**Background**
A household brand that sells online wants an entry-level robot vacuum cleaner for flats with hard floors and short-pile rugs. Buyers send such machines back when they arrive damaged, get stuck, or clog with hair.

**Goals**
- Pick up sand, crumbs and hair, right up to the skirting board.
- Drive at 0.2 m/s and clean for 1.2 hours on a charge; recharge overnight, within 8 hours.
- Hold 0.2 litres of dust, up to 0.1 kg.
- Cross sills of 7 mm. Never drive off a stair.
- Turn back at a touch of 3 N anywhere on its front.
- Let the owner empty it, free it of hair and change its battery with at most a cross-head screwdriver.

**Constraints**
- 100,000 a year.
- At most 85 mm high, 330 mm across and 1.8 kg.
- Survives a 300 N step on its top, and a 0.8 m drop in its carton.
- Dry rooms, 5 to 35 °C, fine dust.
- The battery must meet UN 38.3 for parcel transport, and the machine must travel switched off.
- Charges from an existing 15 V, 0.5 A adapter with a 5.5 x 2.1 mm plug, or from an existing dock. The dock's two contacts press on the underside, 64 mm apart and 55 mm behind the front edge. It guides the robot in with infrared beams.
- Starts from one button or an infrared remote control.
- The maker is a contract factory for small moulded appliances. Its tools open in a straight line, with side slides only where they can't be avoided, and final assembly is by hand.

The designer's answer:

**What the brief loads**

At the 1.8 kg limit the robot weighs 17.7 N. If a rug drags with 15 % of that, each 56 mm wheel needs 17.7 × 0.15 / 2 × 28 = 37 N mm. A 7 mm sill asks far more, and a 300 N foot may come down over one wheel or over the caster.

**Layout under 85 mm**

1. *Bump and turn, without a scanner.* The body is 76.5 mm high. A scanning turret of about 20 mm would make it 96.5 mm, over the limit. The plan is round, 300 mm long and 285 mm wide over the bumper.

2. *Two side brushes and a plain slot, without a roller.* Three 2,200 mAh cells hold 11.1 × 2.2 = 24.4 Wh, or 19.5 Wh once aged to 80 %, so 1.2 hours then allows 16.3 W. A 3 W roller drive on top of the 14 W that the rest takes would leave 19.5 / 17 = 1.15 hours, and a roller winds up hair. The price is weaker cleaning of rugs.

3. *Order from front to rear: caster, battery, bin, fan.* The wheels stand either side of the bin, 212 mm apart. The cells form a triangle 37 mm wide. A flat row would take 55 mm of the belly, while there is height to spare under the main board.

**Wheels that follow the floor**

4. *Swinging arms.* Wheels fixed to the body would hang in the air once the belly sat on a sill. Each motor, gear case and wheel swings 15° about the motor's axis, which lets the axle drop 46.5 × sin 15.2° = 12 mm. The pivot lies ahead of the axle, so driving forward presses the tyre down.

5. *Spring.* It gives 4 N at 23 mm from the pivot. With the rated wheel torque of 100 N mm, the arm stays on its upper stop if the wheel carries (100 + 92) / 46.5 = 4.1 N. About 6 N rests on each wheel if the centre of mass is near the middle.

6. *Gears.* Three stages of 12 to 50 teeth give 72:1. The motor's 4,900 rpm at 12 V become 68 rpm, or 0.20 m/s. Its 2.3 mN m give 0.17 N m before losses; I count on 0.10 N m, and 0.3 N m at the bridge's current limit. At that peak the last pinion's teeth carry 300 / 12.5 = 24 N, or 24 / (3.8 × 0.5 × 0.3) = 42 MPa, below acetal's yield of about 60 MPa. Fatigue from repeated sills is not in that sum and is to be tested. The output gear and its shaft are glass-filled PA6, because the shaft also carries the wheel.

7. *A foot on the top.* A rib of the shell stands over each arm's stop. With 300 N on one wheel, the shaft's 6 mm hexagon bends at its root with 300 × 4.3 = 1,290 N mm, about 60 MPa against roughly 100 MPa. The sharp step at that root adds to the stress, so a fillet has to be worked out.

**Getting dirt into the bin**

8. *Brushes.* Each sweeps a radius of 67 mm and reaches 143 mm from the centre line, as far out as the bumper. They leave 18 mm between them, which the 72 mm slot covers. Stages of 12 to 38 teeth give 32:1 and 148 rpm.

9. *Slot and fan.* The slot is 72 × 9 mm. The fan should draw 3.3 l/s, which is 5 m/s there. The mouth hangs 6 mm above the floor with a ramp in front, and a TPE lip drags behind it.

10. *A bin that seals as it drops in.* Its rear wall leans 8°. The fan's gasket is squeezed by 1.5 mm, so it rubs only over the last 1.5 / tan 8° = 11 mm. An upright wall would drag it all the way. A rubber flap keeps dust in when the fan stops.

**Noticing furniture and stairs**

11. *Bumper.* It slides 4 mm on three posts and can rock. Two sprung paddles push it out and carry flags into optical gates, which tell left from right. At full travel each spring gives 2.4 N, or 2.4 × 20 / 49 = 1.0 N at the paddle's tip, so 2 N in all.

12. *Stairs.* Three infrared sensors look down. The front one lies 32 mm ahead of the caster's roller, or 0.16 s. The side ones lie 38 mm ahead of the axle. Should a wheel drop all the same, a horn on its arm's encoder board cuts the beam of an optical gate under the main board after 46.5 × sin 12° = 9.7 mm, and both wheels stop. A dead gate reads as a dropped wheel.

**Power that can travel by parcel**

13. The pack is bought with its protection board and thermistor. A 2 mm foam pad, squeezed by 0.6 mm, keeps it from hammering in its bay. A rocker switch in its circuit cuts all drives. The charger gives 0.4 A, so a charge takes 2.2 / 0.4 = 5.5 hours plus its tail.

**Making 100,000 a year**

- Housings, bin, wheel hubs and covers: injection-moulded ABS, mostly 2 mm thick. Drafts are 1° on walls and 0.6° on deep ribs and bosses, so that tools open straight. Slides serve the shell's side recesses, the lid's barbs, the bin's outlet and nubs, the straps of its cover and the caster's axle holes.
- Pinions, step gears, paddles, caster fork and impeller: moulded acetal, which slides well. The brush output gears and caster roller are PA6, the brush hubs PP, and the sensor windows clear PC.
- Tyres are moulded TPE; the floor lip is cut from an extruded profile.
- Gaskets and flap are die cut, springs coiled, the caster's two pins cold headed, charging plates stamped from brass and nickel plated. The seven circuit boards are etched FR4 with soldered parts.
- Bought: motors, battery, bronze bushes, pins, screws, switch, jack, optical gates, plugs, tufts and filter.

**Wiring**

Every lead ends in a plug at the main board. The inlets have four-pole plugs, too wide for the sockets of fan and brushes, and the panel a six-pole one, too wide for a wheel's. The wheel leads leave 17 mm from the swing axis, so the swing moves them by only 4.5 mm. Panel, switch and jack have service loops.

**Assembly and service**

1. Build wheel arms, brush drives and fan on the bench.
2. Fit charging plates, caster, mouth and sensors to the chassis.
3. Screw in the brush drives; lay in the arms and springs, and close the hoods.
4. Add fan, bumper strip, paddles and main board.
5. Lay the finished top upside down ahead of the chassis, plug in its three leads, close it with six screws, and fit the bumper.
6. Fit battery, door, brushes, bin and lid.

The owner lifts off the lid and lifts out the bin. A brush comes off with one screw, the battery door with four.

**Check against the brief**

- Height, width, mass: met, at 76.5 mm, 325 mm diagonally over a brush's bristles (300 mm without them) and an estimated 1.5 kg, against 85 mm, 330 mm and 1.8 kg.
- Speed: not shown. It is 0.20 m/s at the motor's rated 12 V, but at the pack's 11.1 V and the same torque at most 0.20 × 11.1 / 12 = 0.185 m/s. A faster winding or a ratio below 72:1 has to be worked out, then tested on a nearly empty pack.
- Running time: met by calculation. 11.1 × 2.2 / 14 = 1.74 hours when new, or 1.40 once the cells have aged to 80 %. Cells of 1,500 mAh would give 11.1 × 1.5 / 14 = 1.19 hours even when new.
- Recharging: met by calculation, in about 6 to 7 hours of the 8 allowed.
- Dust: missed. About 0.24 litres are clear, but only about half of that lies below the inlet flap. For 0.2 litres the flap must sit 80 cm³ / 45 cm² of clear floor = 18 mm higher. That takes room between flap and lid as well as some of the 8.5 mm left in height; the fit has to be worked out, and the suction tested with the filter behind so much dust.
- Pick-up, also along walls and on short-pile rugs: to be tested. A round body leaves corners to the bristles. If rugs stay dirty, a roller and a larger pack must be fitted in.
- Sills: to be tested. At 7 mm each wheel needs 0.14 N m at the mass limit, within the peak. But if both wheels climb at once they need a grip of tan 41.4° = 0.88, which rests on the tread. Its compound, or a slanting approach that lifts one wheel at a time, has to be settled first. So has the mouth's passage, as it hangs 1 mm lower than such a sill.
- Stairs: to be tested, also on dark floors and with dusty sensor windows. Nothing looks down behind, so the robot may back up only over floor it has just crossed. At an edge met sideways or backwards, only the gates over the wheel arms stop the wheels. Head-on, the nose tips before a wheel drops, so a floor sensor that sees no reflection, even because it is dead, stops the wheels as a stair does.
- Touch: 2 N plus friction straight ahead; to be tested at the bumper's ends. At full speed 4 mm last 20 ms, so it may reach its stop before the wheels do; their braking distance has to be worked out.
- Step on top: to be tested. The weak spot is the caster's collar, which puts 300 N on about 14 mm² of ABS, or 21 MPa, unevenly. It needs a wider collar, and the stem's bending under the roller's 6 mm trail must be calculated.
- Carton drop: to be tested, once the carton and its cushions are designed.
- Owner's service: met for bin, brushes and battery. Missed at caster and wheels: neither comes off from below, so hair must be cut off in place. Caster and roller must snap in from below; snaps that give way to a hand but not to a rug have to be worked out. Each wheel's screw faces the side wall of its well, so the whole arm must come out, on a longer lead, through a screwed cover in the belly; the room for that opening and the chassis' strength round it have to be worked out. The changes to bin, caster and wheel arms are not in the model below yet, and all of them hold up its release.
- UN 38.3: to be tested, by the pack's supplier. Travelling switched off: met, by the rocker switch that cuts all drives.
- Adapter, dock contacts, button and remote control: provided; homing is to be tested.

Two more points stay open. The gear shafts have no dust seals, so their life in fine dust is to be tested, as is running at 5 and 35 °C; seals must be added if dust gets in. The four three-pole sensor plugs are alike, so a swap shows only at the final test; they need marks or differing plugs before release.

design.py (build123d, millimetres) builds the pieces and their assembly, and ends with product, the parts list, where each made piece names the folder of its shop programs. Its other words: bodies: what moves as one, the first standing still; joins: how the copies of a body hold; joints: a tree, each at 0 in the pose drawn; stops: copies that meet at the end of a range; couples: gears, screws, belts and cables; followers: pushed along until they touch; rolls: how it runs on the floor; springs: their two ends; cables: drawn only; order: each copy with the way it comes from, and how far; show: about six seconds of the product at work; along: threaded on before the wire is fixed; limbs: a latch, tab or flap that bends as part of its piece; yearly: how many are made in a year; spec: the ratings, loads, sizes and flows of such a product; drives: what moves each axis; tools: tool points with their payload. Part 1 of 3:

FILE: design.py
"""Robot vacuum cleaner: two driven wheels, two side brushes, a suction fan and a sprung bumper.

It drives toward -y; +x is its left side. Places are given for the left side and mirrored for the right.
"""
import math
from collections import namedtuple
from functools import cache

from build123d import *


# ---- Moulding
WALL = 2
DRAFT = 1
RIB_DRAFT = 0.6
PLAY = 0.25
SIDES = (1, -1)  # left, right

# ---- Body
BODY_R = 141
BODY_LEAN = 4.8
BELLY_Z = 9
BELLY_R = 139
FLOOR_Z = BELLY_Z + WALL
SEAM_Z = 27
REVEAL = 0.2  # half the gap at a seam
LAP = 2  # the chassis' lip inside the shell
SHELL_WALL = 2.2
CROWN_R = 700
SHOULDER_R = 13
DECK_Z = 69.5  # under lid and ring
DECK_DROP = WALL + 0.1

# ---- Lid, ring and panel
LID_R, LID_Z = 92, 73.5
FACE_R, FACE_Y, FACE_Z, FACE_RISE = 79, -8, 71.7, 4.8
RING_R, RING_Y = 117.5, 5.4
GAP, LID_GAP, EDGE_BLEND = 0.5, 0.6, 0.6
NOTCH_MOUTH, NOTCH_BACK, NOTCH_Y, NOTCH_Z = 35, 25, 106, 62
NOTCH_UNDER = 2  # how far the notch's corners reach under the lid
PANEL_R, PANEL_FRONT, PANEL_BACK = 96.6, 40.5, 36
CONTROL_X, CONTROL_Y = 28, -102.7
BUTTON_D, DOME_D, CONTROL_MOUTH = 11.5, 13, 15.4
WINDOW_L, WINDOW_W, WINDOW_Y = 31, 7, -106
PANEL_SEAT_Z, BUTTON_LIFT, LENS_PLAY = 68.2, 0.4, 0.2

# ---- Step, paddle windows and side recesses of the shell
STEP_R, STEP_Y, STEP_DEPTH = 120.2, -53.5, 2
PORT_R, PORT_FROM, PORT_TO = 122.5, 35, 55
RECESS_ANGLE, RECESS_R, RECESS_Z, RECESS_L, RECESS_H = 10, 136, 45, 46, 13.5
RECESS_WALL = 1.6
VENT_D, VENT_PITCH, VENT_GRID, VENT_SHIFT = 1.8, 3.2, (9, 3), 5
SWITCH_AT, SWITCH_HOLE, JACK_AT, JACK_HOLE = 12, (13.4, 8.8), -8, 8.4  # in the right recess
ROCKER_R, ROCKER_TILT = 4.6, 12

# ---- Bumper
BUMPER_R, BUMPER_Y, BUMPER_LOW_Z, STRIP_CORNER = 156, -2.5, 12.5, 4
BUMPER_END_Y, BUMPER_LIP_R, BUMPER_KNEE, BUMPER_BEVEL = -66, 124.5, 16, 2.4
BUMPER_SHOULDER = (146.8, 70.5, 14)
BUMPER_TOP_Z, BUMPER_UNDER_Z, BUMPER_RETURN_R = 76.5, 70.8, 147
BUMPER_TRAVEL, BUMPER_ROCK = 4, 1
BUMPER_SCREW_R, BUMPER_SCREW_ANGLES = 151.3, (-56, -28, 0, 28, 56)
TONGUE_Z, TONGUE_W, GUIDE_D = 22, 18, 5.6
FRONT_GUIDE, SIDE_GUIDE = (0, -132.5), (104, -77)
GUIDE_SLOT_W, GUIDE_VEE = 8, 30
PADDLE_AT, PADDLE_Z, PADDLE_H, PADDLE_BAR = (46, -106), 45, 6, 2.4
PADDLE_REACH, PADDLE_TIP_D, PADDLE_SPRING_ARM, PADDLE_TAIL = 49, 6, 20, 23.5
PADDLE_RANGE = (-1, 7)  # its stop lies beyond the bumper's, so that the spring holds the bumper out
PADDLE_SPRING = dict(wire=0.45, outer=5.5, active_coils=10, free_length=21, fitted_length=14)
GATE_AT, GATE_SIZE = (43.5, -79), (6.2, 13.6, 11)  # ITR9608 slotted optical switch

# ---- Screws: pilot and clearance holes
SMALL_PILOT, SMALL_CLEAR, SMALL_BOSS = 1.75, 2.5, 5
LARGE_PILOT, LARGE_CLEAR, LARGE_BOSS = 2.3, 3.2, 6.2
CASE_SCREWS, TOWER_Z = ((44, -121), (116, -53), (80, 100)), 50
RING_SCREWS, RING_SEAT_Z = ((60, -83), (66, 83)), 63.5

# ---- Gears of wheel and brush drives
MODULE, SHIFT, BACKLASH, PRESSURE_ANGLE = 0.5, 0.3, 0.1, 20
PINION_TEETH, WHEEL_TEETH, BRUSH_TEETH = 12, 50, 38
WHEEL_STEP, BRUSH_STEP = (MODULE * (PINION_TEETH + teeth) / 2 for teeth in (WHEEL_TEETH, BRUSH_TEETH))
GEAR_FACE, GEAR_H, PINION_H = 3, 7.6, 4.8
PIN_D, PIN_L, PIN_BOSS = 2, 14, 4.4  # ISO 2338
CASE_H = 15.6
PINION_Z, GEAR_ZS, OUTPUT_Z, OUTPUT_FACE = 2.2, (3.4, 7.2), 10.8, 3.8  # from the motor's face
PIN_ZS, STUB_TOP = (1, 2.6), 6.8
STUB_BUSH, WHEEL_BUSH, BRUSH_BUSH = (4, 7, 4), (8, 11, 6), (6, 9, 4)  # ISO 2795: bore, outside, length
BUSH_WALL, BUSH_SHOULDER, JOURNAL_PLAY, END_PLAY, SHAFT_FLAT = 1.7, 1.2, 0.1, 0.2, 0.5
ABS_PRESS, ACETAL_PRESS, KNURL_PRESS, KNURL_RISE = 0.03, 0.06, 0.04, 0.05
SEAT_RIBS, SEAT_RIB_W, SEAT_PLAY, BUSH_PRESS = 8, 0.8, 0.3, 0.06  # the ribs' crests yield, and spare the boss

# ---- Motors
Motor = namedtuple("Motor", "diameter length boss_d boss_h shaft screw screw_pitch tab_pitch tab_h")
WHEEL_MOTOR = Motor(24.4, 30.8, 6.4, 1.8, 2, 3, 17, 18, 3.4)  # RF-370
BRUSH_MOTOR = Motor(32, 19.5, 6.4, 1.8, 2, 2.5, 17, 18, 1.8)  # RF-500
FAN_MOTOR = Motor(27.7, 32.6, 10, 2.6, 2.3, 2.5, 16, 22.8, 3.4)  # RS-365

# ---- Wheel arms
WHEEL_D, HUB_D, WHEEL_W, WHEEL_X = 56, 50, 16, 106
AXLE_Z, PIVOT_Y, ARM_L, ARM_X, ARM_R = WHEEL_D / 2, -28.5, 3 * WHEEL_STEP, 78.6, 15.7
AXLE_Y = PIVOT_Y + ARM_L
ARM_EARS, EAR_D = ((-18, 0), (64.3, 3)), 6
COLLAR_D, TRUNNION_D, AXLE_HEX = 28.4, 8, 6
WHEEL_BOSS_END, HUB_SEAT, HUB_WEB = 22.8, 23.3, 29.5  # along the axle, from the motor's face
WELL_X, WELL_Y, WELL_WALL = (78.1, 98.9, 116), (-51, -13, 49), 1.9
HOOD_Z, HOOD_SCREWS = 60.5, ((105.8, -45), (70.8, 40), (105, 56))
HOOD_EAR_W, GUSSET_T, GUSSET_H = 9.6, 1.5, 12
SPRING_ARM, SPRING_TAB = 23, 2.4
# 4 N as fitted: the robot's weight keeps the arm on its upper stop up to the wheel's rated torque
WHEEL_SPRING = dict(wire=0.6, outer=8, active_coils=10, free_length=29, fitted_length=round(HOOD_Z - WALL - AXLE_Z - ARM_R, 1))
ENCODER_R, ENCODER_FINS, ENCODER_BOARD_T, ENCODER_WIRES_Y, TAB_HOLE = 7.5, 2, 1, 17, 2.2
ENCODER_FIN_ANGLE = 120  # the fins are wider than their gaps, because the gate turns off more slowly than on
ENCODER_GATE = (2.6, 5.5, 4.8)  # GP1S094 slotted optical switch
ENCODER_HORNS, WHEEL_GATE_AT = (5.6, 8.6, 22.6), (45.25, -29.4)  # inside, outside and top of the horns; the same switch, under the main board
TREAD_LUGS, TYRE_STRETCH, TYRE_KEYS, TYRE_KEY = 24, 0.6, 6, (0.7, 8, 3)  # a key: high, long, wide

# ---- Side brushes
BRUSH_AT, BRUSH_R, TUFTS, TUFT_ANGLE, TUFT_SPREAD = (76, -89), 67, 6, 24, 14
BRUSH_PHASE = {1: 0, -1: 4 * 360 / BRUSH_TEETH}  # the right brush stands four teeth on
BRUSH_DRIVE_Z, BRUSH_WELL_D = 14.5, 28.5  # the drive stands on a well in the belly, into which the hub is sunk
BRUSH_HUB_D, BRUSH_HUB_Z, HUB_RAMP, HUB_SKIN = 26, (6, 12.1), 4.5, 1.6
TUFT_D, TUFT_ROOT, TUFT_Z, TUFT_TILT, TUFT_NECK, TUFT_T = 2.6, 5, 10, 18, 9, 1.3
BRUSH_ANGLE, BRUSH_CASE_R, BRUSH_BOSS_END = 124, 13.3, CASE_H + 2 * WALL
BRUSH_HEX, BRUSH_HEX_Z, BRUSH_SCREW_Z = 4.8, 9.3, 8.1
BRUSH_EARS, BRUSH_FEET = ((-15.8, 0), (23, 15.8), (23, -15.8)), ((8, 18), (8, -18))

# ---- Caster
CASTER_Y, CASTER_TRAIL, CASTER_WELL_D, CASTER_ROOF_Z, CASTER_BUSH_Z = -97, 6, 33.4, 28, 48
ROLLER_D, ROLLER_W, FORK_W, FORK_Z, STEM_Z, STEM_D, STEM_GROOVE = 20, 10, 15, 24.5, 22, 4, 3.2
FORK_D, SKID_NOSE, SKID_HEEL, SKID_Z = CASTER_WELL_D - 2, -13.4, -3, 2.5  # the fork's cheeks are skids that lift the nose onto a step
THRUST_D = 6.4  # the fork's collar, on which the chassis rests
STEM_GRIP, AXLE_GRIP = CASTER_BUSH_Z + END_PLAY - STEM_Z, FORK_W + END_PLAY  # from head to clip

# ---- Air path
SLOT_SIZE, SLOT_Y = (72, 9), 5  # 3.3 litres a second rise in it at 5 m/s
MOUTH_X, MOUTH_Y, MOUTH_Z, MOUTH_SCREW = 74, (-10, 18.5), 6, (69.5, 5)
LIP_X, LIP_T, LIP_RAKE, LIP_PRESS, LIP_PEG_D = 62, 1.4, 2.4, 0.2, 2
LIP_PEGS = [(x, MOUTH_Y[1] - 3.5) for x in (-40, 0, 40)]
BIN_X, BIN_Y, BIN_Z, BIN_R, BIN_WALL, CHIMNEY_Z = 61, (-8.4, 61.3), (13.6, 63), 8, 1.8, 41
BIN_LEAN = 8  # its rear wall is a wedge: the seals of filter and fan close only over the last of the way down
BIN_FEET, BIN_HOLD = ((50, 1), (50, 46)), (52, 0)
FLAP_SIZE, FLAP_Y, FLAP_ROOT, FLAP_OPEN, FLAP_PEG_D, FLAP_PEGS = (75, 17.6, 0.5), 2.5, -4, 50, 2, ((-25, -6.3), (25, -6.3))  # root and pegs: from its middle
STRAP_Y, STRAP_W, STRAP_T, NUB_W, NUB_H, NUB_Z = sum(BIN_Y) / 2, 20, 1.4, 12, 0.8, 48.5  # the catches of the bin's cover
INLET_GASKET_W, INLET_GASKET_T = 5, 4  # open-cell polyurethane, 5 kPa when squeezed: it lifts the bin with 4 N
BAY_Z, BAY_GAP_X, BAY_SHIFT, GRIP_Y = 55.6, 39, 0.3, 18
FILTER_SIZE, FILTER_DEPTH, FILTER_WALL = (75.6, 45), 12.4, 1.6  # its front face; its depth at the foot
FILTER_GASKET, FILTER_GASKET_W, FOAM_SQUEEZE = (76, 45.6, 2), 3.2, 0.3
FAN_Y, FAN_Z, FAN_DEPTH, FAN_WALL, FAN_INLET = 85, 41.2, 17.5, 1.6, 22
SCROLL_R, SCROLL_STEP, DUCT_H, DUCT_END_R = 27.8, 1.8, 13.5, 135.5  # the scroll grows by a step in each quarter turn, up to its radius
FAN_SCREWS = ((30.2, 0), (-26.6, 0), (-70, -10.2), (-100, -10.2))
FAN_FOOT, FAN_FOOT_W, FAN_SPIGOT = (21.3, -7.5), 14, 5.4
GROMMET_D, GROMMET_H, GROMMET_GROOVE, GROMMET_SQUEEZE = 11, 7, (8, 2.2), 0.6
IMPELLER_D, IMPELLER_HUB_Z, IMPELLER_Z, IMPELLER_SKIN, BLADES, BLADE_H, BLADE_PIP = 40, 3.4, 5.2, 1.3, 9, 6.5, (16.3, 22)
FAN_GASKET = (39, 25.4, 5)  # outside, inside, thickness
LATCH_X, LATCH_W, LATCH_Z, LATCH_T, BARB = 71.3, 12, 58, 1.4, 0.7
VENT_SLOTS, VENT_SLOT_PITCH, EXHAUST_SLOTS, EXHAUST_PITCH, EXHAUST_W = 9, 8, 3, 6.2, 4.6

# ---- Electrics
CELL_D, PACK_L, PACK_Y = 18.4, 68, -55.5  # 18650 cells
PACK_BAY, PACK_ROOF_Z, PACK_PAD, PACK_PLUG_Y = (69.6, 38.8), 47.1, (50, 8, 2), -40.2
DOOR_SIZE, DOOR_SCREWS, DOOR_CUP = (76, 44), ((24, -81.5), (24, -29.5)), 7.6
BOARD_T = 1.6
MAIN_X, MAIN_Y, MAIN_Z, MAIN_SCREWS = 48, (-88, -26), 54, ((30, -42), (30, -69))
PANEL_BOARD_X, PANEL_BOARD_Y, PANEL_BOARD_Z, PANEL_SCREW, PANEL_WIRES = 47, (-114, -94.5), 59.9, (43.3, -99), (0, -98)
KEY_H, KEY_TRAVEL = 7, 0.25  # 6 x 6 tactile switch
SENSORS = ((0, -122.6, 0), (125.2, -20, -90), (-125.2, -20, -90))  # x, y, turn
SENSOR_Z, SENSOR_BOARD, SENSOR_SCREW_X, SENSOR_WIRES_X = 18.5, (40, 11.4), 16.5, 11.8
EYE_X, EYE_BODY, EYE_NOSE, EYE_BORE, EYE_PLAY, EYE_WALL = 5, 8.2, 6.8, 5, 0.3, 1.4  # the two chambers of a drop sensor
EYE_WEDGE = 32  # the panes turn both beams 20 degrees inward: they cross at the floor, and part 25 below the robot
HOMING_AT, HOMING_EAR, HOMING_PORT, HOMING_SILL_Z = (15.25, 6.5), (10.5, 12.3), (14, 25), 12  # the dock's two receivers
CONTACT_AT, CONTACT_SIZE, CONTACT_T, CONTACT_TAB, CONTACT_FOLD = (32, -102), (14, 18), 0.4, 5, 3.5
WIRE_GUIDES, GUIDE_FORK_Z = ((68.5, 50, 3.6), (48, 100, 3.6), (-68.5, 50, 7)), (40, 53)  # x, y, width of the fork
WIRE, SIGNAL_WIRE, CORE_PITCH, PLUG_OUT = 1.2, 1, 2, 2.2
JST_PH = dict(series="PH", entry="S", pitch=2, margin=3.9, depth=7.6, height=4.8, pins_at=6.25, amps=2)  # S: side entry, B: top entry
JST_XH = dict(series="XH", entry="S", pitch=2.5, margin=4.9, depth=11.5, height=6.1, pins_at=9.2, amps=3)
CONNECTORS = {"Two pole": dict(JST_PH, poles=2), "Three pole": dict(JST_PH, poles=3), "Four pole": dict(JST_PH, poles=4), "Five pole": dict(JST_PH, poles=5),
              "Six pole": dict(JST_PH, poles=6), "Battery": dict(JST_XH, poles=3, entry="B", depth=7, height=5.75), "Switch": dict(JST_XH, poles=2)}
INLET_POLES = (1, 4)  # plus and minus of jack and dock, whose plugs are too wide for the sockets of fan and brushes
PANEL_POLES = (2, 3, 4, 5, 6)  # the empty first pole makes the panel's plug too wide for a wheel's socket
SOCKETS = {  # kind, place of the mouth, turn from facing forward
    "left wheel": ("Five pole", (MAIN_X, -37), 90), "right wheel": ("Five pole", (-MAIN_X, -37), 270), "panel": ("Six pole", (5, MAIN_Y[1]), 180),
    "left sensor": ("Three pole", (MAIN_X, -61), 90), "right sensor": ("Three pole", (-MAIN_X, -61), 270), "front sensor": ("Three pole", (8, MAIN_Y[0]), 0),
    "left brush": ("Two pole", (MAIN_X, -50), 90), "right brush": ("Two pole", (-MAIN_X, -50), 270), "fan": ("Two pole", (30, MAIN_Y[1]), 180),
    "jack": ("Four pole", (-30, MAIN_Y[1]), 180), "dock": ("Four pole", (22, MAIN_Y[0]), 0),
    "homing": ("Three pole", (-8, MAIN_Y[0]), 0), "battery": ("Battery", (0, PACK_PLUG_Y), 0), "switch": ("Switch", (-14, MAIN_Y[1]), 180),
}


# ---------------------------------------------------------------- sketches and features
class via(tuple):
    """A point that the edge between its two neighbours bows through."""


def outline(*points):
    """A closed sketch through points (x, y), or (x, y, corner radius)."""
    corners = [k for k, p in enumerate(points) if not isinstance(p, via)]
    lines = []
    for k, after in zip(corners, corners[1:] + corners[:1]):
        start, between, end = points[k][:2], points[(k + 1) % len(points)], points[after][:2]
        lines.append(Edge.make_three_point_arc(start, tuple(between), end) if isinstance(between, via) else Edge.make_line(start, end))
    with BuildSketch() as sketch:
        make_face(lines)
        for x, y, radius in (p for p in points if len(p) == 3 and p[2]):
            fillet(sketch.vertices().sort_by_distance((x, y, 0))[0], radius)
    return sketch.face()


def rect(x0, x1, y0, y1, radius=0):
    with BuildSketch() as sketch:
        with Locations(((x0 + x1) / 2, (y0 + y1) / 2)):
            if radius:
                RectangleRounded(abs(x1 - x0), abs(y1 - y0), radius)
            else:
                Rectangle(abs(x1 - x0), abs(y1 - y0))
    return sketch.face()


def plate(width, height, at=(0, 0), radius=0):
    return rect(at[0] - width / 2, at[0] + width / 2, at[1] - height / 2, at[1] + height / 2, radius)


def disc(diameter, at=(0, 0)):
    with BuildSketch() as sketch:
        with Locations(at[:2]):
            Circle(diameter / 2)
    return sketch.face()


def discs(diameter, places):
    return [disc(diameter, at) for at in places]


def slot(start, end, width):
    middle = (Vector(start) + Vector(end)) / 2
    with BuildSketch() as sketch:
        SlotCenterPoint(middle, end, width)
    return sketch.face()


def hexagon(across_flats):
    with BuildSketch() as sketch:
        RegularPolygon(across_flats / 2, 6, major_radius=False)
    return sketch.face()


def merged(faces, less=()):
    """One sketch of several, less some others."""
    with BuildSketch() as sketch:
        add(list(faces))
        if less:
            add(list(less), mode=Mode.SUBTRACT)
    return sketch.face()


def prisms(faces, z0, z1, draft=DRAFT, on=Plane.XY):
    """Sketches extruded from level z0 to z1; they narrow by the draft on the way."""
    with BuildPart():
        solids = [extrude(face, abs(z1 - z0), dir=(0, 0, 1), taper=draft, mode=Mode.PRIVATE).solid()
                  for face in (faces if isinstance(faces, list) else [faces])]
    return [(s if z1 > z0 else s.mirror(Plane.XY)).moved(on.location * Pos(0, 0, z0)) for s in solids]


def pad(faces, z0, z1, draft=DRAFT, on=Plane.XY):
    add(prisms(faces, z0, z1, draft, on))


def pocket(faces, z0, z1, draft=DRAFT, on=Plane.XY):
    add(prisms(faces, z0, z1, draft, on), mode=Mode.SUBTRACT)


def turned(*profile):
    """A profile (r, z) revolved about the z axis; its seam lies at the rear."""
    with BuildPart() as body:
        revolve(outline(*profile).moved(Plane.YZ.location), Axis.Z)
    return body.part.solid()


def holes(diameter, places, z0, z1, lead=0.3, on=Plane.XY, draft=0):
    """Cored holes from z0 to z1, with a lead-in at z0."""
    r, way = diameter / 2, math.copysign(1, z1 - z0)
    mouth = [(r + lead, z0), (r, z0 + way * lead)] if lead else [(r, z0)]
    pin = turned((0, z0), *mouth, (r - abs(z1 - z0) * slope(draft), z1), (0, z1))
    add([pin.moved(on.location * Pos(*at[:2])) for at in places], mode=Mode.SUBTRACT)


def pilots(diameter, places, z0, z1, lead=0.3):
    """Drafted holes for tapping screws; they have their size 4 below the mouth."""
    holes(diameter + 8 * slope(RIB_DRAFT), places, z0, z1, lead, draft=RIB_DRAFT)


def cap(r, rim, top):
    """The middle and the pole of a ball's cap that rises from (r, rim)."""
    ball = (r ** 2 + (top - rim) ** 2) / (2 * (top - rim))
    return via((r / 2, top - ball + math.sqrt(ball ** 2 - r ** 2 / 4))), (0, top)


def paired(*places):
    return [(side * x, y) for x, y in places for side in SIDES]


def both(*faces):
    """Sketches of the left side, with their twins on the right."""
    return [f for face in faces for f in (face, merged([face.mirror(Plane.YZ)]))]


def polar(radius, angle, about=(0, 0)):
    return about[0] + radius * math.cos(math.radians(angle)), about[1] + radius * math.sin(math.radians(angle))


def slope(angle):
    return math.tan(math.radians(angle))


# ---------------------------------------------------------------- the skin
def crown(r):
    """Height of the domed top at radius r."""
    return LID_Z + math.sqrt(CROWN_R ** 2 - r ** 2) - math.sqrt(CROWN_R ** 2 - LID_R ** 2)


def flank(z):
    """Radius of the shell's side at height z."""
    return BODY_R - (z - SEAM_Z) * slope(BODY_LEAN)


@cache
def shell_body(drop=0, inset=0, shoulder=SHOULDER_R, deck=None, low=SEAM_Z - 1):
    """The solid under the shell's skin, lowered by drop, drawn in by inset and levelled at the deck."""
    corner = flank(crown(BODY_R) - drop) - inset
    level = next(r for r in range(LID_R, BODY_R) if crown(r) - drop < deck) if deck else LID_R - 10
    middle = (corner + level) / 2
    top = [(level, crown(level) - drop), *([(level - 4, deck), (0, deck)] if deck else [(0, crown(level) - drop)])]
    return turned((0, low), (flank(low) - inset, low), (corner, crown(corner) - drop, shoulder), via((middle, crown(middle) - drop)), *top)


def panel_outline(grow=0):
    """The island of the controls, open toward the front."""
    front, back = PANEL_FRONT + grow, PANEL_BACK + grow
    wedge = outline((-front - 5, -120), (front + 5, -120), (back - 2, -84), (-back + 2, -84))
    with BuildSketch() as sketch:
        add(wedge)
        Circle(PANEL_R - grow, mode=Mode.SUBTRACT)
        fillet(sketch.vertices().sort_by(Axis.Y)[-2:], 8 + grow)
    return sketch.face()


def notch_outline(grow=0):
    mouth_y = math.sqrt(LID_R ** 2 - (NOTCH_MOUTH / 2) ** 2)
    spread = (NOTCH_MOUTH - NOTCH_BACK) / 2 / (NOTCH_Y - mouth_y)
    y0, y1 = mouth_y - NOTCH_UNDER - grow, NOTCH_Y + grow
    x0, x1 = (NOTCH_BACK / 2 + grow + spread * (NOTCH_Y - y) for y in (y0, y1))
    return outline((-x0, y0, 1 + grow), (x0, y0, 1 + grow), (x1, y1, 4 + grow), (-x1, y1, 4 + grow))


def front_outline(end_y, radius, centre_y, knee, reach=170):
    """What lies ahead of end_y and outside a circle, with rounded knees."""
    with BuildSketch() as sketch:
        add(rect(-reach, reach, -reach, end_y))
        add(disc(2 * radius, (0, centre_y)).rotate(Axis((0, centre_y, 0), (0, 0, 1)), 90), mode=Mode.SUBTRACT)
        fillet([v for v in sketch.vertices() if abs(v.X) < reach - 1], knee)
    return sketch.face()


def recess_plane(side):
    """The floor of a side recess: z points outward, y up."""
    out = Vector(*polar(1, -90 + side * (90 - RECESS_ANGLE)))
    return Plane(out * RECESS_R + Vector(0, 0, RECESS_Z), x_dir=Vector(0, 0, 1).cross(out), z_dir=out + Vector(0, 0, slope(DRAFT)))


def paddle_ports():
    """The two windows through which the paddles reach the bumper."""
    port = outline(polar(PORT_R, PORT_FROM - 90), polar(150, PORT_FROM - 91), polar(150, PORT_TO - 87), polar(PORT_R + 5, PORT_TO - 90),
                   (*polar(PORT_R, PORT_TO - 94), 4), via(polar(PORT_R, (PORT_FROM + PORT_TO) / 2 - 92)))
    return prisms(both(port), SEAM_Z - 1, 72)


def bumper_body(inset=0, low=SEAM_Z - 1):
    """The full round of which the bumper is the front part, drawn in by inset."""
    r, z, radius = BUMPER_SHOULDER
    body = turned((0, low), (BUMPER_R - inset, low), via((BUMPER_R - 2.8 - inset, 48)), (r - inset * 0.8, z - inset * 0.8, radius - inset),
                  via((134, BUMPER_TOP_Z - 1.6 - inset)), (115, BUMPER_TOP_Z - inset), (0, BUMPER_TOP_Z - inset))
    return body.moved(Pos(0, BUMPER_Y))


def bumper_clearance(grow=0):
    """The room that the bumper's lip and end flanges leave for the shell."""
    r, top = BUMPER_RETURN_R + grow, BUMPER_UNDER_Z + grow
    return turned((0, SEAM_Z - 4), (r, SEAM_Z - 4), (r - 6, top, 12), (0, top)).moved(Pos(0, BUMPER_Y))


def bumper_screws():
    return [polar(BUMPER_SCREW_R, angle - 90, (0, BUMPER_Y)) for angle in BUMPER_SCREW_ANGLES]


def recess_cutters(side, reach=8):
    """A side recess with its holes, all drawn along x: vents on the left, switch and jack on the right."""
    on, out = recess_plane(side).location, Vector(side, 0, 0)
    floor, mouth = (plate(RECESS_L + 0.2 * run, RECESS_H + 0.2 * run, radius=2.5 + 0.1 * run).moved(Pos(out * run) * on) for run in (0, reach))
    if side > 0:
        openings = discs(VENT_D, [(at.position.X + VENT_SHIFT, at.position.Y) for at in GridLocations(VENT_PITCH, VENT_PITCH, *VENT_GRID).local_locations])
    else:
        openings = [plate(*SWITCH_HOLE, (SWITCH_AT, 0)), disc(JACK_HOLE, (JACK_AT, 0))]
    start = Pos(out * RECESS_WALL) * on * Pos(0, 0, -RECESS_WALL / 2)
    return [Solid.make_loft([floor.outer_wire(), mouth.outer_wire()], ruled=True), *(Solid.extrude(face.moved(start), out * -2 * RECESS_WALL) for face in openings)]


def bin_outline(z, grow=0):
    """The bin's plan at height z, as its bay has it."""
    grow -= (BIN_Z[1] - z) * slope(RIB_DRAFT)
    return rect(-BIN_X - grow, BIN_X + grow, BIN_Y[0] - grow, BIN_Y[1] + grow, BIN_R + grow)


def strap_ways(top, low):
    """Notches in the bin's bay, down which the straps of its cover pass."""
    return prisms(both(rect(BIN_X - 1, BIN_X + 4.2, STRAP_Y - STRAP_W / 2 - 1, STRAP_Y + STRAP_W / 2 + 1)), top, low, RIB_DRAFT)


def control_seat(x, y):
    """The top's tangent plane at a control."""
    return Plane((x, y, crown(math.hypot(x, y))), x_dir=(1, 0, -x / CROWN_R), z_dir=(x, y, math.sqrt(CROWN_R ** 2 - x * x - y * y)))


def window_outline(grow=0, y=WINDOW_Y):
    return slot((-(WINDOW_L - WINDOW_W) / 2, y), ((WINDOW_L - WINDOW_W) / 2, y), WINDOW_W + 2 * grow)


def make_top_shell():
    under_deck = DECK_Z - WALL
    with BuildPart() as shell:
        add(shell_body(low=SEAM_Z + REVEAL))
        # seat of the top ring, round the island of the controls
        with BuildPart(mode=Mode.SUBTRACT):
            pad(merged([disc(2 * (RING_R + GAP), (0, RING_Y))], [panel_outline()]), 80, 60)
            add(shell_body(DECK_DROP, -1, deck=DECK_Z), mode=Mode.SUBTRACT)
        # step under the bumper
        with BuildPart(mode=Mode.SUBTRACT):
            pad(front_outline(STEP_Y + 0.2, STEP_R - 0.2, RING_Y, 12), 80, 45)
            add(shell_body(STEP_DEPTH, -0.5), mode=Mode.SUBTRACT)
        # the inside, less what stands in it
        with BuildPart(mode=Mode.SUBTRACT):
            add(shell_body(DECK_DROP + WALL, SHELL_WALL, SHOULDER_R - SHELL_WALL, under_deck))
            with BuildPart():
                pad(merged([rect(-150, 150, STEP_Y + 2.5, 150)], [disc(2 * (RING_R + GAP + WALL), (0, RING_Y))]), 52, 72)
                add(shell_body(SHELL_WALL, SHELL_WALL + 0.6, SHOULDER_R - SHELL_WALL), mode=Mode.INTERSECT)
            with BuildPart():
                pad(panel_outline(-1.6), 63, PANEL_SEAT_Z)
                add(prisms(disc(2 * (STEP_R - 1.1), (0, RING_Y)), 62, 70), mode=Mode.INTERSECT)
            add(turned((0, SEAM_Z - 2), (BODY_R - 1, SEAM_Z - 2), (BODY_R - 1.2, SEAM_Z + LAP), (0, SEAM_Z + LAP)))
            for side in SIDES:
                pocket(plate(70, 50, (0, 25 - RECESS_H / 2 - WALL)), -RECESS_WALL, 10, 0, recess_plane(side))
            pocket(discs(LARGE_BOSS + 0.4, paired(*CASE_SCREWS)), 72, TOWER_Z, RIB_DRAFT)
            pocket(discs(SMALL_BOSS, paired(PANEL_SCREW)), 70, PANEL_BOARD_Z + BOARD_T)
            pocket(discs(9.8, paired(*RING_SCREWS)), 70, RING_SEAT_Z - 1.8)
            pocket(notch_outline(1.8), 72, NOTCH_Z - 1.8)
            pocket(bin_outline(BIN_Z[1], 2.5), 70, BAY_Z + 0.4, RIB_DRAFT)
            pocket(both(rect(LATCH_X + 0.1, LATCH_X + 2.1, -LATCH_W / 2 - 2, LATCH_W / 2 + 2)), 70, LATCH_Z, RIB_DRAFT)
            # a rib over each wheel's stop takes a tread on the top straight down to the wheel
            pocket(both(rect(WELL_X[0], WELL_X[1], AXLE_Y - 0.75, AXLE_Y + 0.75)), 70, HOOD_Z + REVEAL, RIB_DRAFT)
        # bin opening, with room for the fan's gasket; slots of the lid's latches
        pocket(bin_outline(BIN_Z[1], 0.6), 70, BAY_Z, RIB_DRAFT)
        add(strap_ways(70, BAY_Z), mode=Mode.SUBTRACT)
        pocket(rect(-BAY_GAP_X, BAY_GAP_X, BIN_Y[1] - 2, BIN_Y[1] + 4), BAY_Z, under_deck)
        pocket(both(rect(LATCH_X - LATCH_T - 1.2, LATCH_X + 0.1, -LATCH_W / 2 - GAP, LATCH_W / 2 + GAP)), 70, under_deck - 0.5, 0)
        pocket(both(rect(LATCH_X - 1, LATCH_X + BARB + 0.2, -LATCH_W / 2 - GAP, LATCH_W / 2 + GAP)), 70, DECK_Z - 0.6, 0)
        # finger notch, paddle windows and side recesses
        pocket(notch_outline(), 72, NOTCH_Z)
        add(paddle_ports() + recess_cutters(1) + recess_cutters(-1), mode=Mode.SUBTRACT)
        # controls, each in a dished mouth
        for side, diameter in ((-1, BUTTON_D), (1, DOME_D)):
            at = (side * CONTROL_X, CONTROL_Y)
            pocket(disc(diameter, at), 75, 66, 0)
            pocket(disc(CONTROL_MOUTH + 2), 1, -1.8, 45, control_seat(*at))
        pocket(window_outline(0.15), 75, 66, 0)
        pocket(window_outline(2.6, 0), 1, -1.6, 45, control_seat(0, WINDOW_Y))
        # screw holes
        pocket(discs(SMALL_BOSS + 1, paired(*RING_SCREWS)), 70, RING_SEAT_Z)
        holes(SMALL_CLEAR, paired(*RING_SCREWS), RING_SEAT_Z, 60, 0)
        pilots(SMALL_PILOT, paired(PANEL_SCREW), PANEL_BOARD_Z + BOARD_T, 67.6)
        pilots(LARGE_PILOT, paired(*CASE_SCREWS), TOWER_Z, 62.5)
    return shell.part


def make_top_ring():
    inner, skirt, middle, outer, skin = LID_R + LID_GAP, LID_R + LID_GAP + 1.6, RING_R - 10, RING_R + 2 * RING_Y, WALL - 0.1
    with BuildPart() as ring:
        add(turned((inner, DECK_Z + 0.1), (skirt, DECK_Z + 0.1), (skirt + 0.05, crown(skirt) - skin), via((middle, crown(middle) - skin)),
                   (outer, crown(outer) - skin), (outer, crown(outer)), via((middle, crown(middle))), (inner, crown(inner))))
        add(prisms(disc(2 * RING_R, (0, RING_Y)), 60, 80, 0), mode=Mode.INTERSECT)
        pocket([panel_outline(GAP), notch_outline()], 60, 80, 0)
        fillet(max((f for f in ring.faces() if f.normal_at().Z > 0.9), key=lambda f: f.area).edges(), EDGE_BLEND)
        # four screw bosses
        pad(discs(SMALL_BOSS + 0.3, paired(*RING_SCREWS)), 70.8, RING_SEAT_Z)
        pilots(SMALL_PILOT, paired(*RING_SCREWS), RING_SEAT_Z, 70)
    return ring.part


def lid_body(inset=0):
    """The lid's dished rim and domed face, drawn in by inset."""
    top, crease, land = LID_Z - inset, FACE_Z - inset, LID_R - 1.2 - inset / 2
    ball = (FACE_R ** 2 + FACE_RISE ** 2) / (2 * FACE_RISE)
    with BuildPart() as body:
        pad(disc(2 * (LID_R - inset)), DECK_Z - inset, top)
        # the dish is a leaning cone through the rim's land and the face's edge
        sections = [disc(2 * (FACE_R + k * (land - FACE_R)), (0, FACE_Y * (1 - k))).moved(Pos(0, 0, crease + k * (top - crease))) for k in (-0.5, 1.5)]
        loft(sections, ruled=True, mode=Mode.SUBTRACT)
        height = [crease + FACE_RISE - ball + math.sqrt(ball ** 2 - r ** 2) for r in (FACE_R + 1.5, FACE_R / 2, 0)]
        add(turned((0, crease - 1.5), (FACE_R + 1.5, crease - 1.5), (FACE_R + 1.5, height[0]), via((FACE_R / 2, height[1])), (0, height[2])).moved(Pos(0, FACE_Y)))
    return body.part


def make_lid():
    root, catch = DECK_Z - 0.3, LATCH_Z - 0.1
    with BuildPart() as lid:
        add(lid_body())
        fillet(max(lid.edges().filter_by_position(Axis.Z, LID_Z - 0.01, LID_Z + 0.01), key=lambda e: e.length), EDGE_BLEND)
        add(lid_body(BIN_WALL), mode=Mode.SUBTRACT)
        # two ribs hold the bin down over its gasket, beside two latches whose 45 degree ramps let go at a pull
        pad([plate(12, 1.3, at) for at in paired(BIN_HOLD)], FACE_Z + 1.7, BIN_Z[1] + WALL, RIB_DRAFT)
        latch = outline((LATCH_X - LATCH_T - 0.2, 72), (LATCH_X - LATCH_T, catch - 3.5), (LATCH_X - 0.5, catch - 3.5), (LATCH_X + BARB, catch - 1.2),
                        (LATCH_X + BARB, catch - BARB), (LATCH_X, catch), (LATCH_X, root), (LATCH_X + BARB, root), (LATCH_X + BARB + 0.05, 72))
        with BuildPart():
            pad(both(latch), -LATCH_W, LATCH_W, 0, Plane.XZ)
            add(prisms(plate(2 * LID_R, LATCH_W), 73, catch - 4, RIB_DRAFT), mode=Mode.INTERSECT)
    return lid.part


def make_power_button():
    """Rests on the key's plunger, with its flange clear of the seat of the controls at z = 0."""
    r, top = BUTTON_D / 2 - PLAY, crown(math.hypot(CONTROL_X, CONTROL_Y)) - PANEL_SEAT_Z + 1.5
    stem, flange = PANEL_BOARD_Z + BOARD_T + KEY_H - PANEL_SEAT_Z, -BUTTON_LIFT
    with BuildPart() as button:
        add(turned((0, stem), (1.2, stem), (1.3, top - 1.6), (r - 1.5, top - 1.9), (r - 1.4, flange - 1.3), (r + 1.2, flange - 1.3), (r + 1.2, flange), (r, flange),
                   (r - 0.06, top - 0.6, 1), *cap(r - 0.06, top - 0.6, top)))
    return button.part


def make_receiver_dome():
    """Stands on the panel board, with its shoulder under the seat of the controls."""
    r, seat = DOME_D / 2 - 0.1, PANEL_SEAT_Z - PANEL_BOARD_Z - BOARD_T
    rim, top = seat + 2.4, seat + 6
    with BuildPart() as dome:
        add(turned((r - 0.6, 0), (r + 0.75, 0), (r + 0.65, seat - LENS_PLAY), (r, seat - LENS_PLAY), (r - 0.05, rim), *cap(r - 0.05, rim, top),
                   *cap(r - 1.3, rim - 0.3, top - 1.3)[::-1], (r - 1.3, rim - 0.3), (r - 1.25, seat - 1.4), (r - 0.7, seat - 2)))
    return dome.part


def make_light_window():
    low, shoulder = PANEL_BOARD_Z + BOARD_T, PANEL_SEAT_Z - LENS_PLAY
    with BuildPart() as window:
        pad(window_outline(), shoulder, 74)
        pocket(plate(50, 20), -0.1, 6, 0, control_seat(0, WINDOW_Y))
        fillet(window.faces().sort_by(Axis.Z)[-1].edges(), 0.8)
        pad(window_outline(1.1), low, shoulder)
        pocket(window_outline(-0.2), low, shoulder - 1.3)
        pocket(window_outline(-1.3), shoulder - 1.3, PANEL_SEAT_Z + 1.4)
    return window.part


def make_bumper():
    tip_x, tip_y = PADDLE_AT[0] + PADDLE_REACH, PADDLE_AT[1] - PADDLE_TIP_D / 2
    rib_y = tip_y + (76 - PADDLE_Z - PADDLE_H / 2) * slope(RIB_DRAFT)
    with BuildPart() as bumper:
        add(bumper_body(low=SEAM_Z + REVEAL))
        add(prisms(front_outline(BUMPER_END_Y, BUMPER_LIP_R - 1.3, BUMPER_Y, BUMPER_KNEE), SEAM_Z - 1, 80, 1.5), mode=Mode.INTERSECT)
        rim = [f for f in bumper.faces() if 0.01 < abs(f.normal_at().Z) < 0.04]
        chamfer([e for f in rim for e in f.edges() if sum(e in g.edges() for g in rim) == 1 and e.center().Z > SEAM_Z + 1], BUMPER_BEVEL)
        # the inside, less the ribs that the paddles press on and the screw bosses
        with BuildPart(mode=Mode.SUBTRACT):
            add(bumper_body(SHELL_WALL))
            add(prisms(front_outline(BUMPER_END_Y - 3.5, BUMPER_LIP_R + 2.2, BUMPER_Y, BUMPER_KNEE - 3.5), SEAM_Z - 2, 80, 1.5), mode=Mode.INTERSECT)
            add(bumper_clearance())
            pocket(both(rect(tip_x - 1.4, tip_x + 1.4, -135, rib_y)), 76, 38, RIB_DRAFT)
            pocket([slot(at, polar(BUMPER_R + 2, angle - 90, (0, BUMPER_Y)), 5.1) for at, angle in zip(bumper_screws(), BUMPER_SCREW_ANGLES)], 62, SEAM_Z, RIB_DRAFT)
        pad(discs(4.6, bumper_screws()), SEAM_Z + 1, TONGUE_Z + WALL)
        pilots(SMALL_PILOT, bumper_screws(), TONGUE_Z + WALL, 44, 0.2)
    return bumper.part


def front_slot():
    """The slot of the bumper's middle tongue: a vee centres the bumper at each stop, and between them a hit on one side can turn it"""
    middle, half, end = FRONT_GUIDE[1] - BUMPER_TRAVEL / 2, GUIDE_SLOT_W / 2, (GUIDE_D + BUMPER_TRAVEL) / 2
    tip = (GUIDE_D / 2 + 0.15) / math.cos(math.radians(GUIDE_VEE)) - GUIDE_D / 2 * slope(GUIDE_VEE)
    flat = end - (half - tip) / slope(GUIDE_VEE)
    side = [(tip, middle - end), (half, middle - flat), (half, middle + flat), (tip, middle + end)]
    return outline(*side, *[(-x, y) for x, y in reversed(side)])


def make_bumper_strip():
    # its black dye passes infrared, for the dock's receivers behind it
    middle, rock = TONGUE_Z + WALL / 2, SIDE_GUIDE[0] * slope(BUMPER_ROCK) + PLAY
    (_, front_y), (side_x, side_y) = FRONT_GUIDE, SIDE_GUIDE
    top, low, inner, centre = SEAM_Z - REVEAL, BUMPER_LOW_Z, BUMPER_R - SHELL_WALL, Pos(0, BUMPER_Y)
    end_x = math.sqrt(BUMPER_R ** 2 - (BUMPER_END_Y - BUMPER_Y) ** 2) - BUMPER_BEVEL
    plan = outline((-170, -170), (170, -170), (170, BUMPER_END_Y - 30), (end_x, BUMPER_END_Y), (-end_x, BUMPER_END_Y), (-170, BUMPER_END_Y - 30))
    with BuildPart() as strip:
        add(turned((BUMPER_RETURN_R + 0.2, low), (BUMPER_R - 0.2, low, 1.2), (BUMPER_R + 0.1, middle), (BUMPER_R, top), (BUMPER_RETURN_R + 0.1, top),
                   (BUMPER_RETURN_R, middle)).moved(centre))
        with BuildPart(mode=Mode.INTERSECT):
            pad(plan, middle, top + 1)
            pad(plan, middle, low - 1)
        # rounded lower corners
        side = outline((-170, low - 0.1), (BUMPER_END_Y - 0.2, low - 0.1, STRIP_CORNER), (BUMPER_END_Y + 0.1, middle), (BUMPER_END_Y + 0.1, top + 1), (-170, top + 1))
        add(prisms(side, -170, 170, 0, Plane.YZ), mode=Mode.INTERSECT)
        # hollow behind the wall, but for a return at each end
        with BuildPart(mode=Mode.SUBTRACT):
            add(turned((0, low - 1), (inner + 0.15, low - 1), (inner, middle), (inner + 0.1, top + 1), (0, top + 1)).moved(centre))
            pocket(rect(-170, 170, BUMPER_END_Y - 2.6, 170), middle, top + 1)
            pocket(rect(-170, 170, BUMPER_END_Y - 2.6, 170), middle, low - 1)
        # flange and three tongues, which ride on the chassis' posts
        with BuildSketch() as flange:
            add(rect(-170, 170, -170, BUMPER_END_Y - 1.2))
            add(disc(2 * (BUMPER_RETURN_R - 1.5), (0, BUMPER_Y)), mode=Mode.SUBTRACT)
            add([rect(-TONGUE_W / 2, TONGUE_W / 2, -165, front_y + GUIDE_D / 2 + 2.5, 3),
                 *both(rect(side_x - TONGUE_W / 2, side_x + TONGUE_W / 2, -165, side_y + GUIDE_D / 2 + rock + 2.5, 3))])
            add(disc(2 * (BUMPER_R - 1), (0, BUMPER_Y)), mode=Mode.INTERSECT)
        pad(flange.face(), TONGUE_Z, TONGUE_Z + WALL, 0)
        side_slot = plate(GUIDE_SLOT_W, GUIDE_D + BUMPER_TRAVEL + 2 * rock, (side_x, side_y - BUMPER_TRAVEL / 2), 2)
        pocket([front_slot(), *both(side_slot)], TONGUE_Z, TONGUE_Z + WALL, 0)
        holes(SMALL_CLEAR, bumper_screws(), TONGUE_Z, TONGUE_Z + WALL, 0)
    return strip.part

def make_paddle():
    # it lies about its middle plane, and turned over it serves the right side
    flag_x, flag_y = GATE_AT[0] - PADDLE_AT[0] + 1, GATE_AT[1] - PADDLE_AT[1]
    with BuildPart() as paddle:
        shape = merged([disc(10), rect(-PADDLE_TAIL, PADDLE_REACH, -PADDLE_BAR / 2, PADDLE_BAR / 2), disc(PADDLE_TIP_D, (PADDLE_REACH, 0)),
                        outline((1, 0), (3.2, 0), (8.2, flag_y + 0.7), (flag_x, flag_y + 0.7), (flag_x, flag_y - 0.7), (5.7, flag_y - 0.7))])
        pad(shape, -PADDLE_H / 2, PADDLE_H / 2, 0)
        pad(outline((3, 0), (30, 0), (5, 15)), -0.8, 0.8, 0)
        peg = outline((1.9, 0), (-1.9, 0), (-1.9, -5), (-1.1, -7), (1.1, -7), (1.9, -5))
        pad(peg.moved(Pos(-PADDLE_SPRING_ARM, 0)), -1.1, 1.1, 0)
        holes(GUIDE_D + PLAY, [(0, 0)], -PADDLE_H / 2, 0)
        holes(GUIDE_D + PLAY, [(0, 0)], PADDLE_H / 2, 0)
        holes(2.4, [(PADDLE_REACH, 0)], -PADDLE_H / 2, PADDLE_H / 2, 0)
    return paddle.part


def coil(wire, outer, fitted_length, **_):
    with BuildPart() as spring:
        pad(disc(outer), 0, fitted_length, 0)
        pocket(disc(outer - 2 * wire), 0, fitted_length, 0)
    return spring.part


def make_paddle_spring():
    return coil(**PADDLE_SPRING)


def make_wheel_spring():
    return coil(**WHEEL_SPRING)


def well_outline(grow=0):
    """The inside of the left wheel well, at the height of the axle."""
    (x0, x1, x2), (y0, y1, y2) = WELL_X, WELL_Y
    r = 2 + grow
    return outline((x0 - grow, y0 - grow, r), (x1 + grow, y0 - grow, r), (x1 + grow, y1 - grow, 3 - grow), (x2 + grow, y1 - grow, r),
                   (x2 + grow, y2 + grow, r), (x0 - grow, y2 + grow, r))


def saddles(side=1):
    """The seats of an arm's collar and trunnion."""
    on = Plane((0, PIVOT_Y, AXLE_Z), x_dir=(0, side, 0), z_dir=(side, 0, 0))
    return prisms(disc(COLLAR_D + PLAY), WELL_X[0] - 4, WELL_X[0] + 1, 0, on) + prisms(disc(TRUNNION_D + PLAY), WELL_X[1] - 1, WELL_X[1] + 3, 0, on)


def door_outline(grow=0):
    ears = [slot((x, PACK_Y), (x, y), 9 + 2 * grow) for x, y in paired(*DOOR_SCREWS)]
    return merged([plate(DOOR_SIZE[0] + 2 * grow, DOOR_SIZE[1] + 2 * grow, (0, PACK_Y), 3 + grow), *ears])


def brush_plane(side):
    """A brush drive's place on its well: x points from the brush to its motor."""
    return Plane((side * BRUSH_AT[0], BRUSH_AT[1], BRUSH_DRIVE_Z), x_dir=(*polar(1, 90 + side * (BRUSH_ANGLE - 90)), 0), z_dir=(0, 0, 1))


def brush_feet():
    return [tuple(brush_plane(side).from_local_coords(at))[:2] for side in SIDES for at in BRUSH_FEET]


def sensor_screws():
    return [polar(end * SENSOR_SCREW_X, turn, (x, y)) for x, y, turn in SENSORS for end in SIDES]


def eye_outline(size):
    """The plan of a drop sensor's chamber; two cut corners, away from the other chamber, key the window."""
    half, flat = size / 2, 3 * size / 8
    return outline((half, -half), (half, half), (-flat, half), (-half, flat), (-half, -flat), (-flat, -half))


def eye_places():
    """The chambers of emitter and receiver of each drop sensor."""
    return [Pos(x, y) * Rot(0, 0, turn + flip) * Pos(-EYE_X, 0) for x, y, turn in SENSORS for flip in (0, 180)]


def fan_feet():
    return paired((FAN_FOOT[0], FAN_Y - FAN_FOOT[1]))


def grommet_seats():
    """The heights between which the fan's grommets are squeezed."""
    return [FAN_Z + k * (GROMMET_H - GROMMET_SQUEEZE) / 2 for k in (-1, 1)]


def guide_posts():
    return [FRONT_GUIDE, *paired(SIDE_GUIDE)]


def rim_notches():
    """Cuts down from the chassis' rim: for the bumper's tongues, the dock's receivers, the fan motor's vents and the fan's exhaust."""
    half, top = TONGUE_W / 2 + 2, SEAM_Z + LAP + 1
    tongues = [rect(-HOMING_PORT[1], HOMING_PORT[1], -145, FRONT_GUIDE[1]), *both(rect(SIDE_GUIDE[0] - half, SIDE_GUIDE[0] + half, -112, SIDE_GUIDE[1] + 6))]
    ports = both(rect(*HOMING_PORT, -145, FRONT_GUIDE[1]))
    vents = [plate(VENT_SLOT_PITCH / 2, 16, (VENT_SLOT_PITCH * (k - VENT_SLOTS // 2), 137)) for k in range(VENT_SLOTS)]
    exhaust = [plate(30, EXHAUST_W, (-117, FAN_Y - (FAN_DEPTH + WALL) / 2 + EXHAUST_PITCH * (k - EXHAUST_SLOTS // 2))) for k in range(EXHAUST_SLOTS)]
    return prisms(tongues, top, TONGUE_Z) + prisms(ports, top, HOMING_SILL_Z) + prisms(vents, top, FLOOR_Z + 3) + prisms(exhaust, top, FLOOR_Z + WALL)


def lead_notch():
    """The window through which the battery's socket reaches into the bay."""
    return prisms(plate(14, 13, (0, PACK_PLUG_Y + 1.7)), PACK_ROOF_Z + 3, 42)


def make_chassis():
    rim, lip, inner = SEAM_Z - REVEAL, SEAM_Z + LAP - 0.1, BODY_R - 2.45
    spring_x = PADDLE_AT[0] - PADDLE_SPRING_ARM
    seat_y = PADDLE_AT[1] - PADDLE_BAR / 2 - PADDLE_SPRING["fitted_length"] + (PADDLE_Z - 2.75 - FLOOR_Z) * slope(RIB_DRAFT)
    stop_y = PADDLE_AT[1] + PADDLE_BAR / 2 - PADDLE_TAIL * slope(PADDLE_RANGE[0]) - (PADDLE_Z - PADDLE_H / 2 - FLOOR_Z) * slope(RIB_DRAFT)
    paddle_seat, brush_seat, door_seat = PADDLE_Z - PADDLE_H / 2, BRUSH_DRIVE_Z + CASE_H - WALL, FLOOR_Z + WALL
    fan_seat, fan_top = grommet_seats()
    with BuildPart() as chassis:
        add(turned((0, BELLY_Z), (BELLY_R, BELLY_Z, 3), (BODY_R, rim), (BODY_R - 1.3, rim), (BODY_R - 1.45, lip), (inner, lip),
                   (BELLY_R - WALL, FLOOR_Z, 1), (0, FLOOR_Z)))
        add(rim_notches(), mode=Mode.SUBTRACT)
        # bin bay, open toward the fan, whose gasket presses the bin on the front wall; the bin's four feet
        with BuildPart():
            pad(bin_outline(FLOOR_Z, 2.75).moved(Pos(0, BAY_SHIFT)), FLOOR_Z, BAY_Z, RIB_DRAFT)
            pocket(bin_outline(BAY_Z, 0.35).moved(Pos(0, BAY_SHIFT)), BAY_Z, FLOOR_Z, RIB_DRAFT)
            pocket(rect(-BAY_GAP_X - 1, BAY_GAP_X + 1, BIN_Y[1] - 3, BIN_Y[1] + 5), BAY_Z, FLOOR_Z)
            add(strap_ways(BAY_Z, NUB_Z - 4), mode=Mode.SUBTRACT)
        pad([plate(8, 1.6, at) for at in paired(*BIN_FEET)], FLOOR_Z, BIN_Z[0])
        # wheel wells with their saddles
        with BuildPart():
            pad(both(well_outline(WELL_WALL + 0.2)), FLOOR_Z, AXLE_Z, RIB_DRAFT)
            pocket(both(well_outline()), AXLE_Z, FLOOR_Z, RIB_DRAFT)
            add(saddles(1) + saddles(-1), mode=Mode.SUBTRACT)
        pocket(both(outline((WELL_X[0] + 0.3, -33), (WELL_X[1] - 0.3, -33), (WELL_X[1] - 0.3, WELL_Y[1] + 0.6), (WELL_X[2] - 0.6, WELL_Y[1] + 0.6, 2),
                            (WELL_X[2] - 0.6, WELL_Y[2] - 2, 2), (97, WELL_Y[2] - 2, 2), (97, 32), (WELL_X[0] + 0.3, 32))), BELLY_Z, FLOOR_Z, 0)
        # battery bay and the recess of its door
        pad(door_outline(PLAY + 1.9), FLOOR_Z, FLOOR_Z + WALL, 0)
        pad(plate(PACK_BAY[0] + 2 * WALL, PACK_BAY[1] + 2 * WALL, (0, PACK_Y), 3), FLOOR_Z, PACK_ROOF_Z + WALL, RIB_DRAFT)
        pad(discs(DOOR_CUP + 4, paired(*DOOR_SCREWS)), FLOOR_Z, door_seat + 1.8)
        pocket(door_outline(PLAY), BELLY_Z, FLOOR_Z, 0)
        pocket(discs(DOOR_CUP + 2 * PLAY, paired(*DOOR_SCREWS)), FLOOR_Z, door_seat)
        pocket(plate(*PACK_BAY, (0, PACK_Y), 1), FLOOR_Z, PACK_ROOF_Z, RIB_DRAFT)
        # caster well with the stem's bush
        pad(disc(CASTER_WELL_D + 2 * WALL, (0, CASTER_Y)), FLOOR_Z, CASTER_ROOF_Z + WALL)
        pocket(disc(CASTER_WELL_D, (0, CASTER_Y)), BELLY_Z, CASTER_ROOF_Z)
        pad(disc(STEM_D + 4, (0, CASTER_Y)), CASTER_ROOF_Z + WALL, CASTER_BUSH_Z)
        holes(STEM_D + 0.2, [(0, CASTER_Y)], CASTER_ROOF_Z, CASTER_BUSH_Z)
        # wells of the brush hubs, each tied to its drive's two posts; a rib under each motor
        stand = merged([disc(BRUSH_WELL_D + 2 * WALL), *(slot((0, 0), at, LARGE_BOSS + 0.6) for at in BRUSH_FEET)])
        for side in SIDES:
            pad([stand, plate(1.4, BRUSH_CASE_R, (3 * BRUSH_STEP, 0))], FLOOR_Z - BRUSH_DRIVE_Z, 0, on=brush_plane(side))
        pocket(discs(BRUSH_WELL_D, paired(BRUSH_AT)), BELLY_Z, BRUSH_DRIVE_Z - WALL)
        pocket(discs(BRUSH_BUSH[1] + 2 * BUSH_WALL + PLAY, paired(BRUSH_AT)), BRUSH_DRIVE_Z - WALL, BRUSH_DRIVE_Z, 0)
        # drop sensors: a black wall parts emitter and receiver, from the board down to the belly
        chamber = eye_outline(EYE_BODY + EYE_PLAY + 2 * EYE_WALL + 0.2)
        with BuildPart():
            pad([chamber.moved(at) for at in eye_places()], FLOOR_Z, SENSOR_Z)
            pocket([eye_outline(EYE_BODY + EYE_PLAY).moved(at) for at in eye_places()], SENSOR_Z, FLOOR_Z)
        # hollow towers of the case screws, the paddles and the fan
        pad(discs(10.8, paired(*CASE_SCREWS)), FLOOR_Z, TOWER_Z + 1.2, RIB_DRAFT)
        pad(discs(10.6, paired(PADDLE_AT)), FLOOR_Z, paddle_seat, RIB_DRAFT)
        pad(discs(GUIDE_D, paired(PADDLE_AT)), paddle_seat, paddle_seat + PADDLE_H + 0.3, RIB_DRAFT)
        pad(discs(10.6, fan_feet()), FLOOR_Z, fan_seat, RIB_DRAFT)
        pad(discs(FAN_SPIGOT, fan_feet()), fan_seat, fan_top, RIB_DRAFT)
        pocket(discs(7, fan_feet()), BELLY_Z, fan_seat - WALL, RIB_DRAFT)
        pocket(discs(7.2, paired(*CASE_SCREWS)), BELLY_Z, TOWER_Z - WALL, RIB_DRAFT)
        pocket(discs(7, paired(PADDLE_AT)), BELLY_Z, paddle_seat - WALL, RIB_DRAFT)
        pocket(discs(LARGE_BOSS + 0.9, paired(*CASE_SCREWS)), TOWER_Z + 1.2, TOWER_Z, 15)
        # seats of the paddles' springs, the paddles' stops and the wire guides
        seat = merged([rect(spring_x - 5, spring_x + 5, seat_y - 2.2, seat_y + 5)], [rect(spring_x - 2.8, spring_x + 2.8, seat_y, seat_y + 6)])
        stop = merged([rect(spring_x - 3.5, spring_x + 3.5, stop_y, stop_y + 2), rect(spring_x - 1, spring_x + 1, stop_y, stop_y + 6)])
        pad(both(seat, stop), FLOOR_Z, PADDLE_Z + 3.5, RIB_DRAFT)
        pad([plate(12.4, 2.2, (x, y)) for x, y, _ in WIRE_GUIDES], FLOOR_Z, GUIDE_FORK_Z[1], RIB_DRAFT)
        pocket([plate(width, 4, (x, y)) for x, y, width in WIRE_GUIDES], *GUIDE_FORK_Z[::-1])
        # posts
        pad(discs(LARGE_BOSS, paired(*HOOD_SCREWS)), FLOOR_Z, AXLE_Z, RIB_DRAFT)
        pad(discs(LARGE_BOSS, brush_feet()), FLOOR_Z, brush_seat, RIB_DRAFT)
        pad(discs(GUIDE_D + 2 * (TONGUE_Z - FLOOR_Z) * slope(RIB_DRAFT), guide_posts()), FLOOR_Z, TONGUE_Z + WALL + 0.3, RIB_DRAFT)
        # ribs carry the bumper's tongues, and tie each post to the rim
        pad([plate(TONGUE_W, 1.6, at) for at in guide_posts()], FLOOR_Z, TONGUE_Z, RIB_DRAFT)
        with BuildPart():
            pad([rect(x - 0.9, x + 0.9, y - 20, y) for x, y in guide_posts()], FLOOR_Z - 1, TONGUE_Z, RIB_DRAFT)
            add(turned((0, FLOOR_Z - 1), (BELLY_R - 1.5, FLOOR_Z - 1), (BELLY_R + 0.3, TONGUE_Z), (0, TONGUE_Z)), mode=Mode.INTERSECT)
        pad(discs(SMALL_BOSS, sensor_screws()), FLOOR_Z, SENSOR_Z, RIB_DRAFT)
        pad(discs(SMALL_BOSS, paired(MOUTH_SCREW)), FLOOR_Z, FLOOR_Z + 8, RIB_DRAFT)
        pad(discs(SMALL_BOSS, paired(*DOOR_SCREWS)), door_seat, door_seat + 9.6, RIB_DRAFT)
        pad(discs(SMALL_BOSS, paired(*MAIN_SCREWS)), PACK_ROOF_Z + WALL, MAIN_Z)
        for places, top in ((paired(*HOOD_SCREWS), AXLE_Z), (brush_feet(), brush_seat), (guide_posts(), TONGUE_Z + WALL + 0.3)):
            pilots(LARGE_PILOT, places, top, FLOOR_Z - 0.4)
        pilots(LARGE_PILOT, paired(PADDLE_AT), paddle_seat + PADDLE_H + 0.3, paddle_seat - 3)
        pilots(LARGE_PILOT, fan_feet(), fan_top, fan_seat - 3)
        holes(LARGE_CLEAR, paired(*CASE_SCREWS), TOWER_Z - WALL, TOWER_Z + 1)
        pilots(SMALL_PILOT, sensor_screws(), SENSOR_Z, FLOOR_Z)
        pilots(SMALL_PILOT, paired(*MAIN_SCREWS), MAIN_Z, PACK_ROOF_Z + 1.3)
        pilots(SMALL_PILOT, paired(*DOOR_SCREWS), door_seat, door_seat + 8.2)
        pilots(SMALL_PILOT, paired(MOUTH_SCREW), BELLY_Z, FLOOR_Z + 9)
        # openings: suction slot, sensor windows, tabs of the charging plates
        tabs = [plate(CONTACT_TAB + 1, 1.4, (x, y + end * (CONTACT_SIZE[1] / 2 + 1.1))) for x, y in paired(CONTACT_AT) for end in SIDES]
        pocket([plate(*SLOT_SIZE, (0, SLOT_Y), 3), *tabs, *(eye_outline(EYE_NOSE + EYE_PLAY).moved(at) for at in eye_places())], BELLY_Z, FLOOR_Z, 0)
        add(lead_notch(), mode=Mode.SUBTRACT)
    return chassis.part
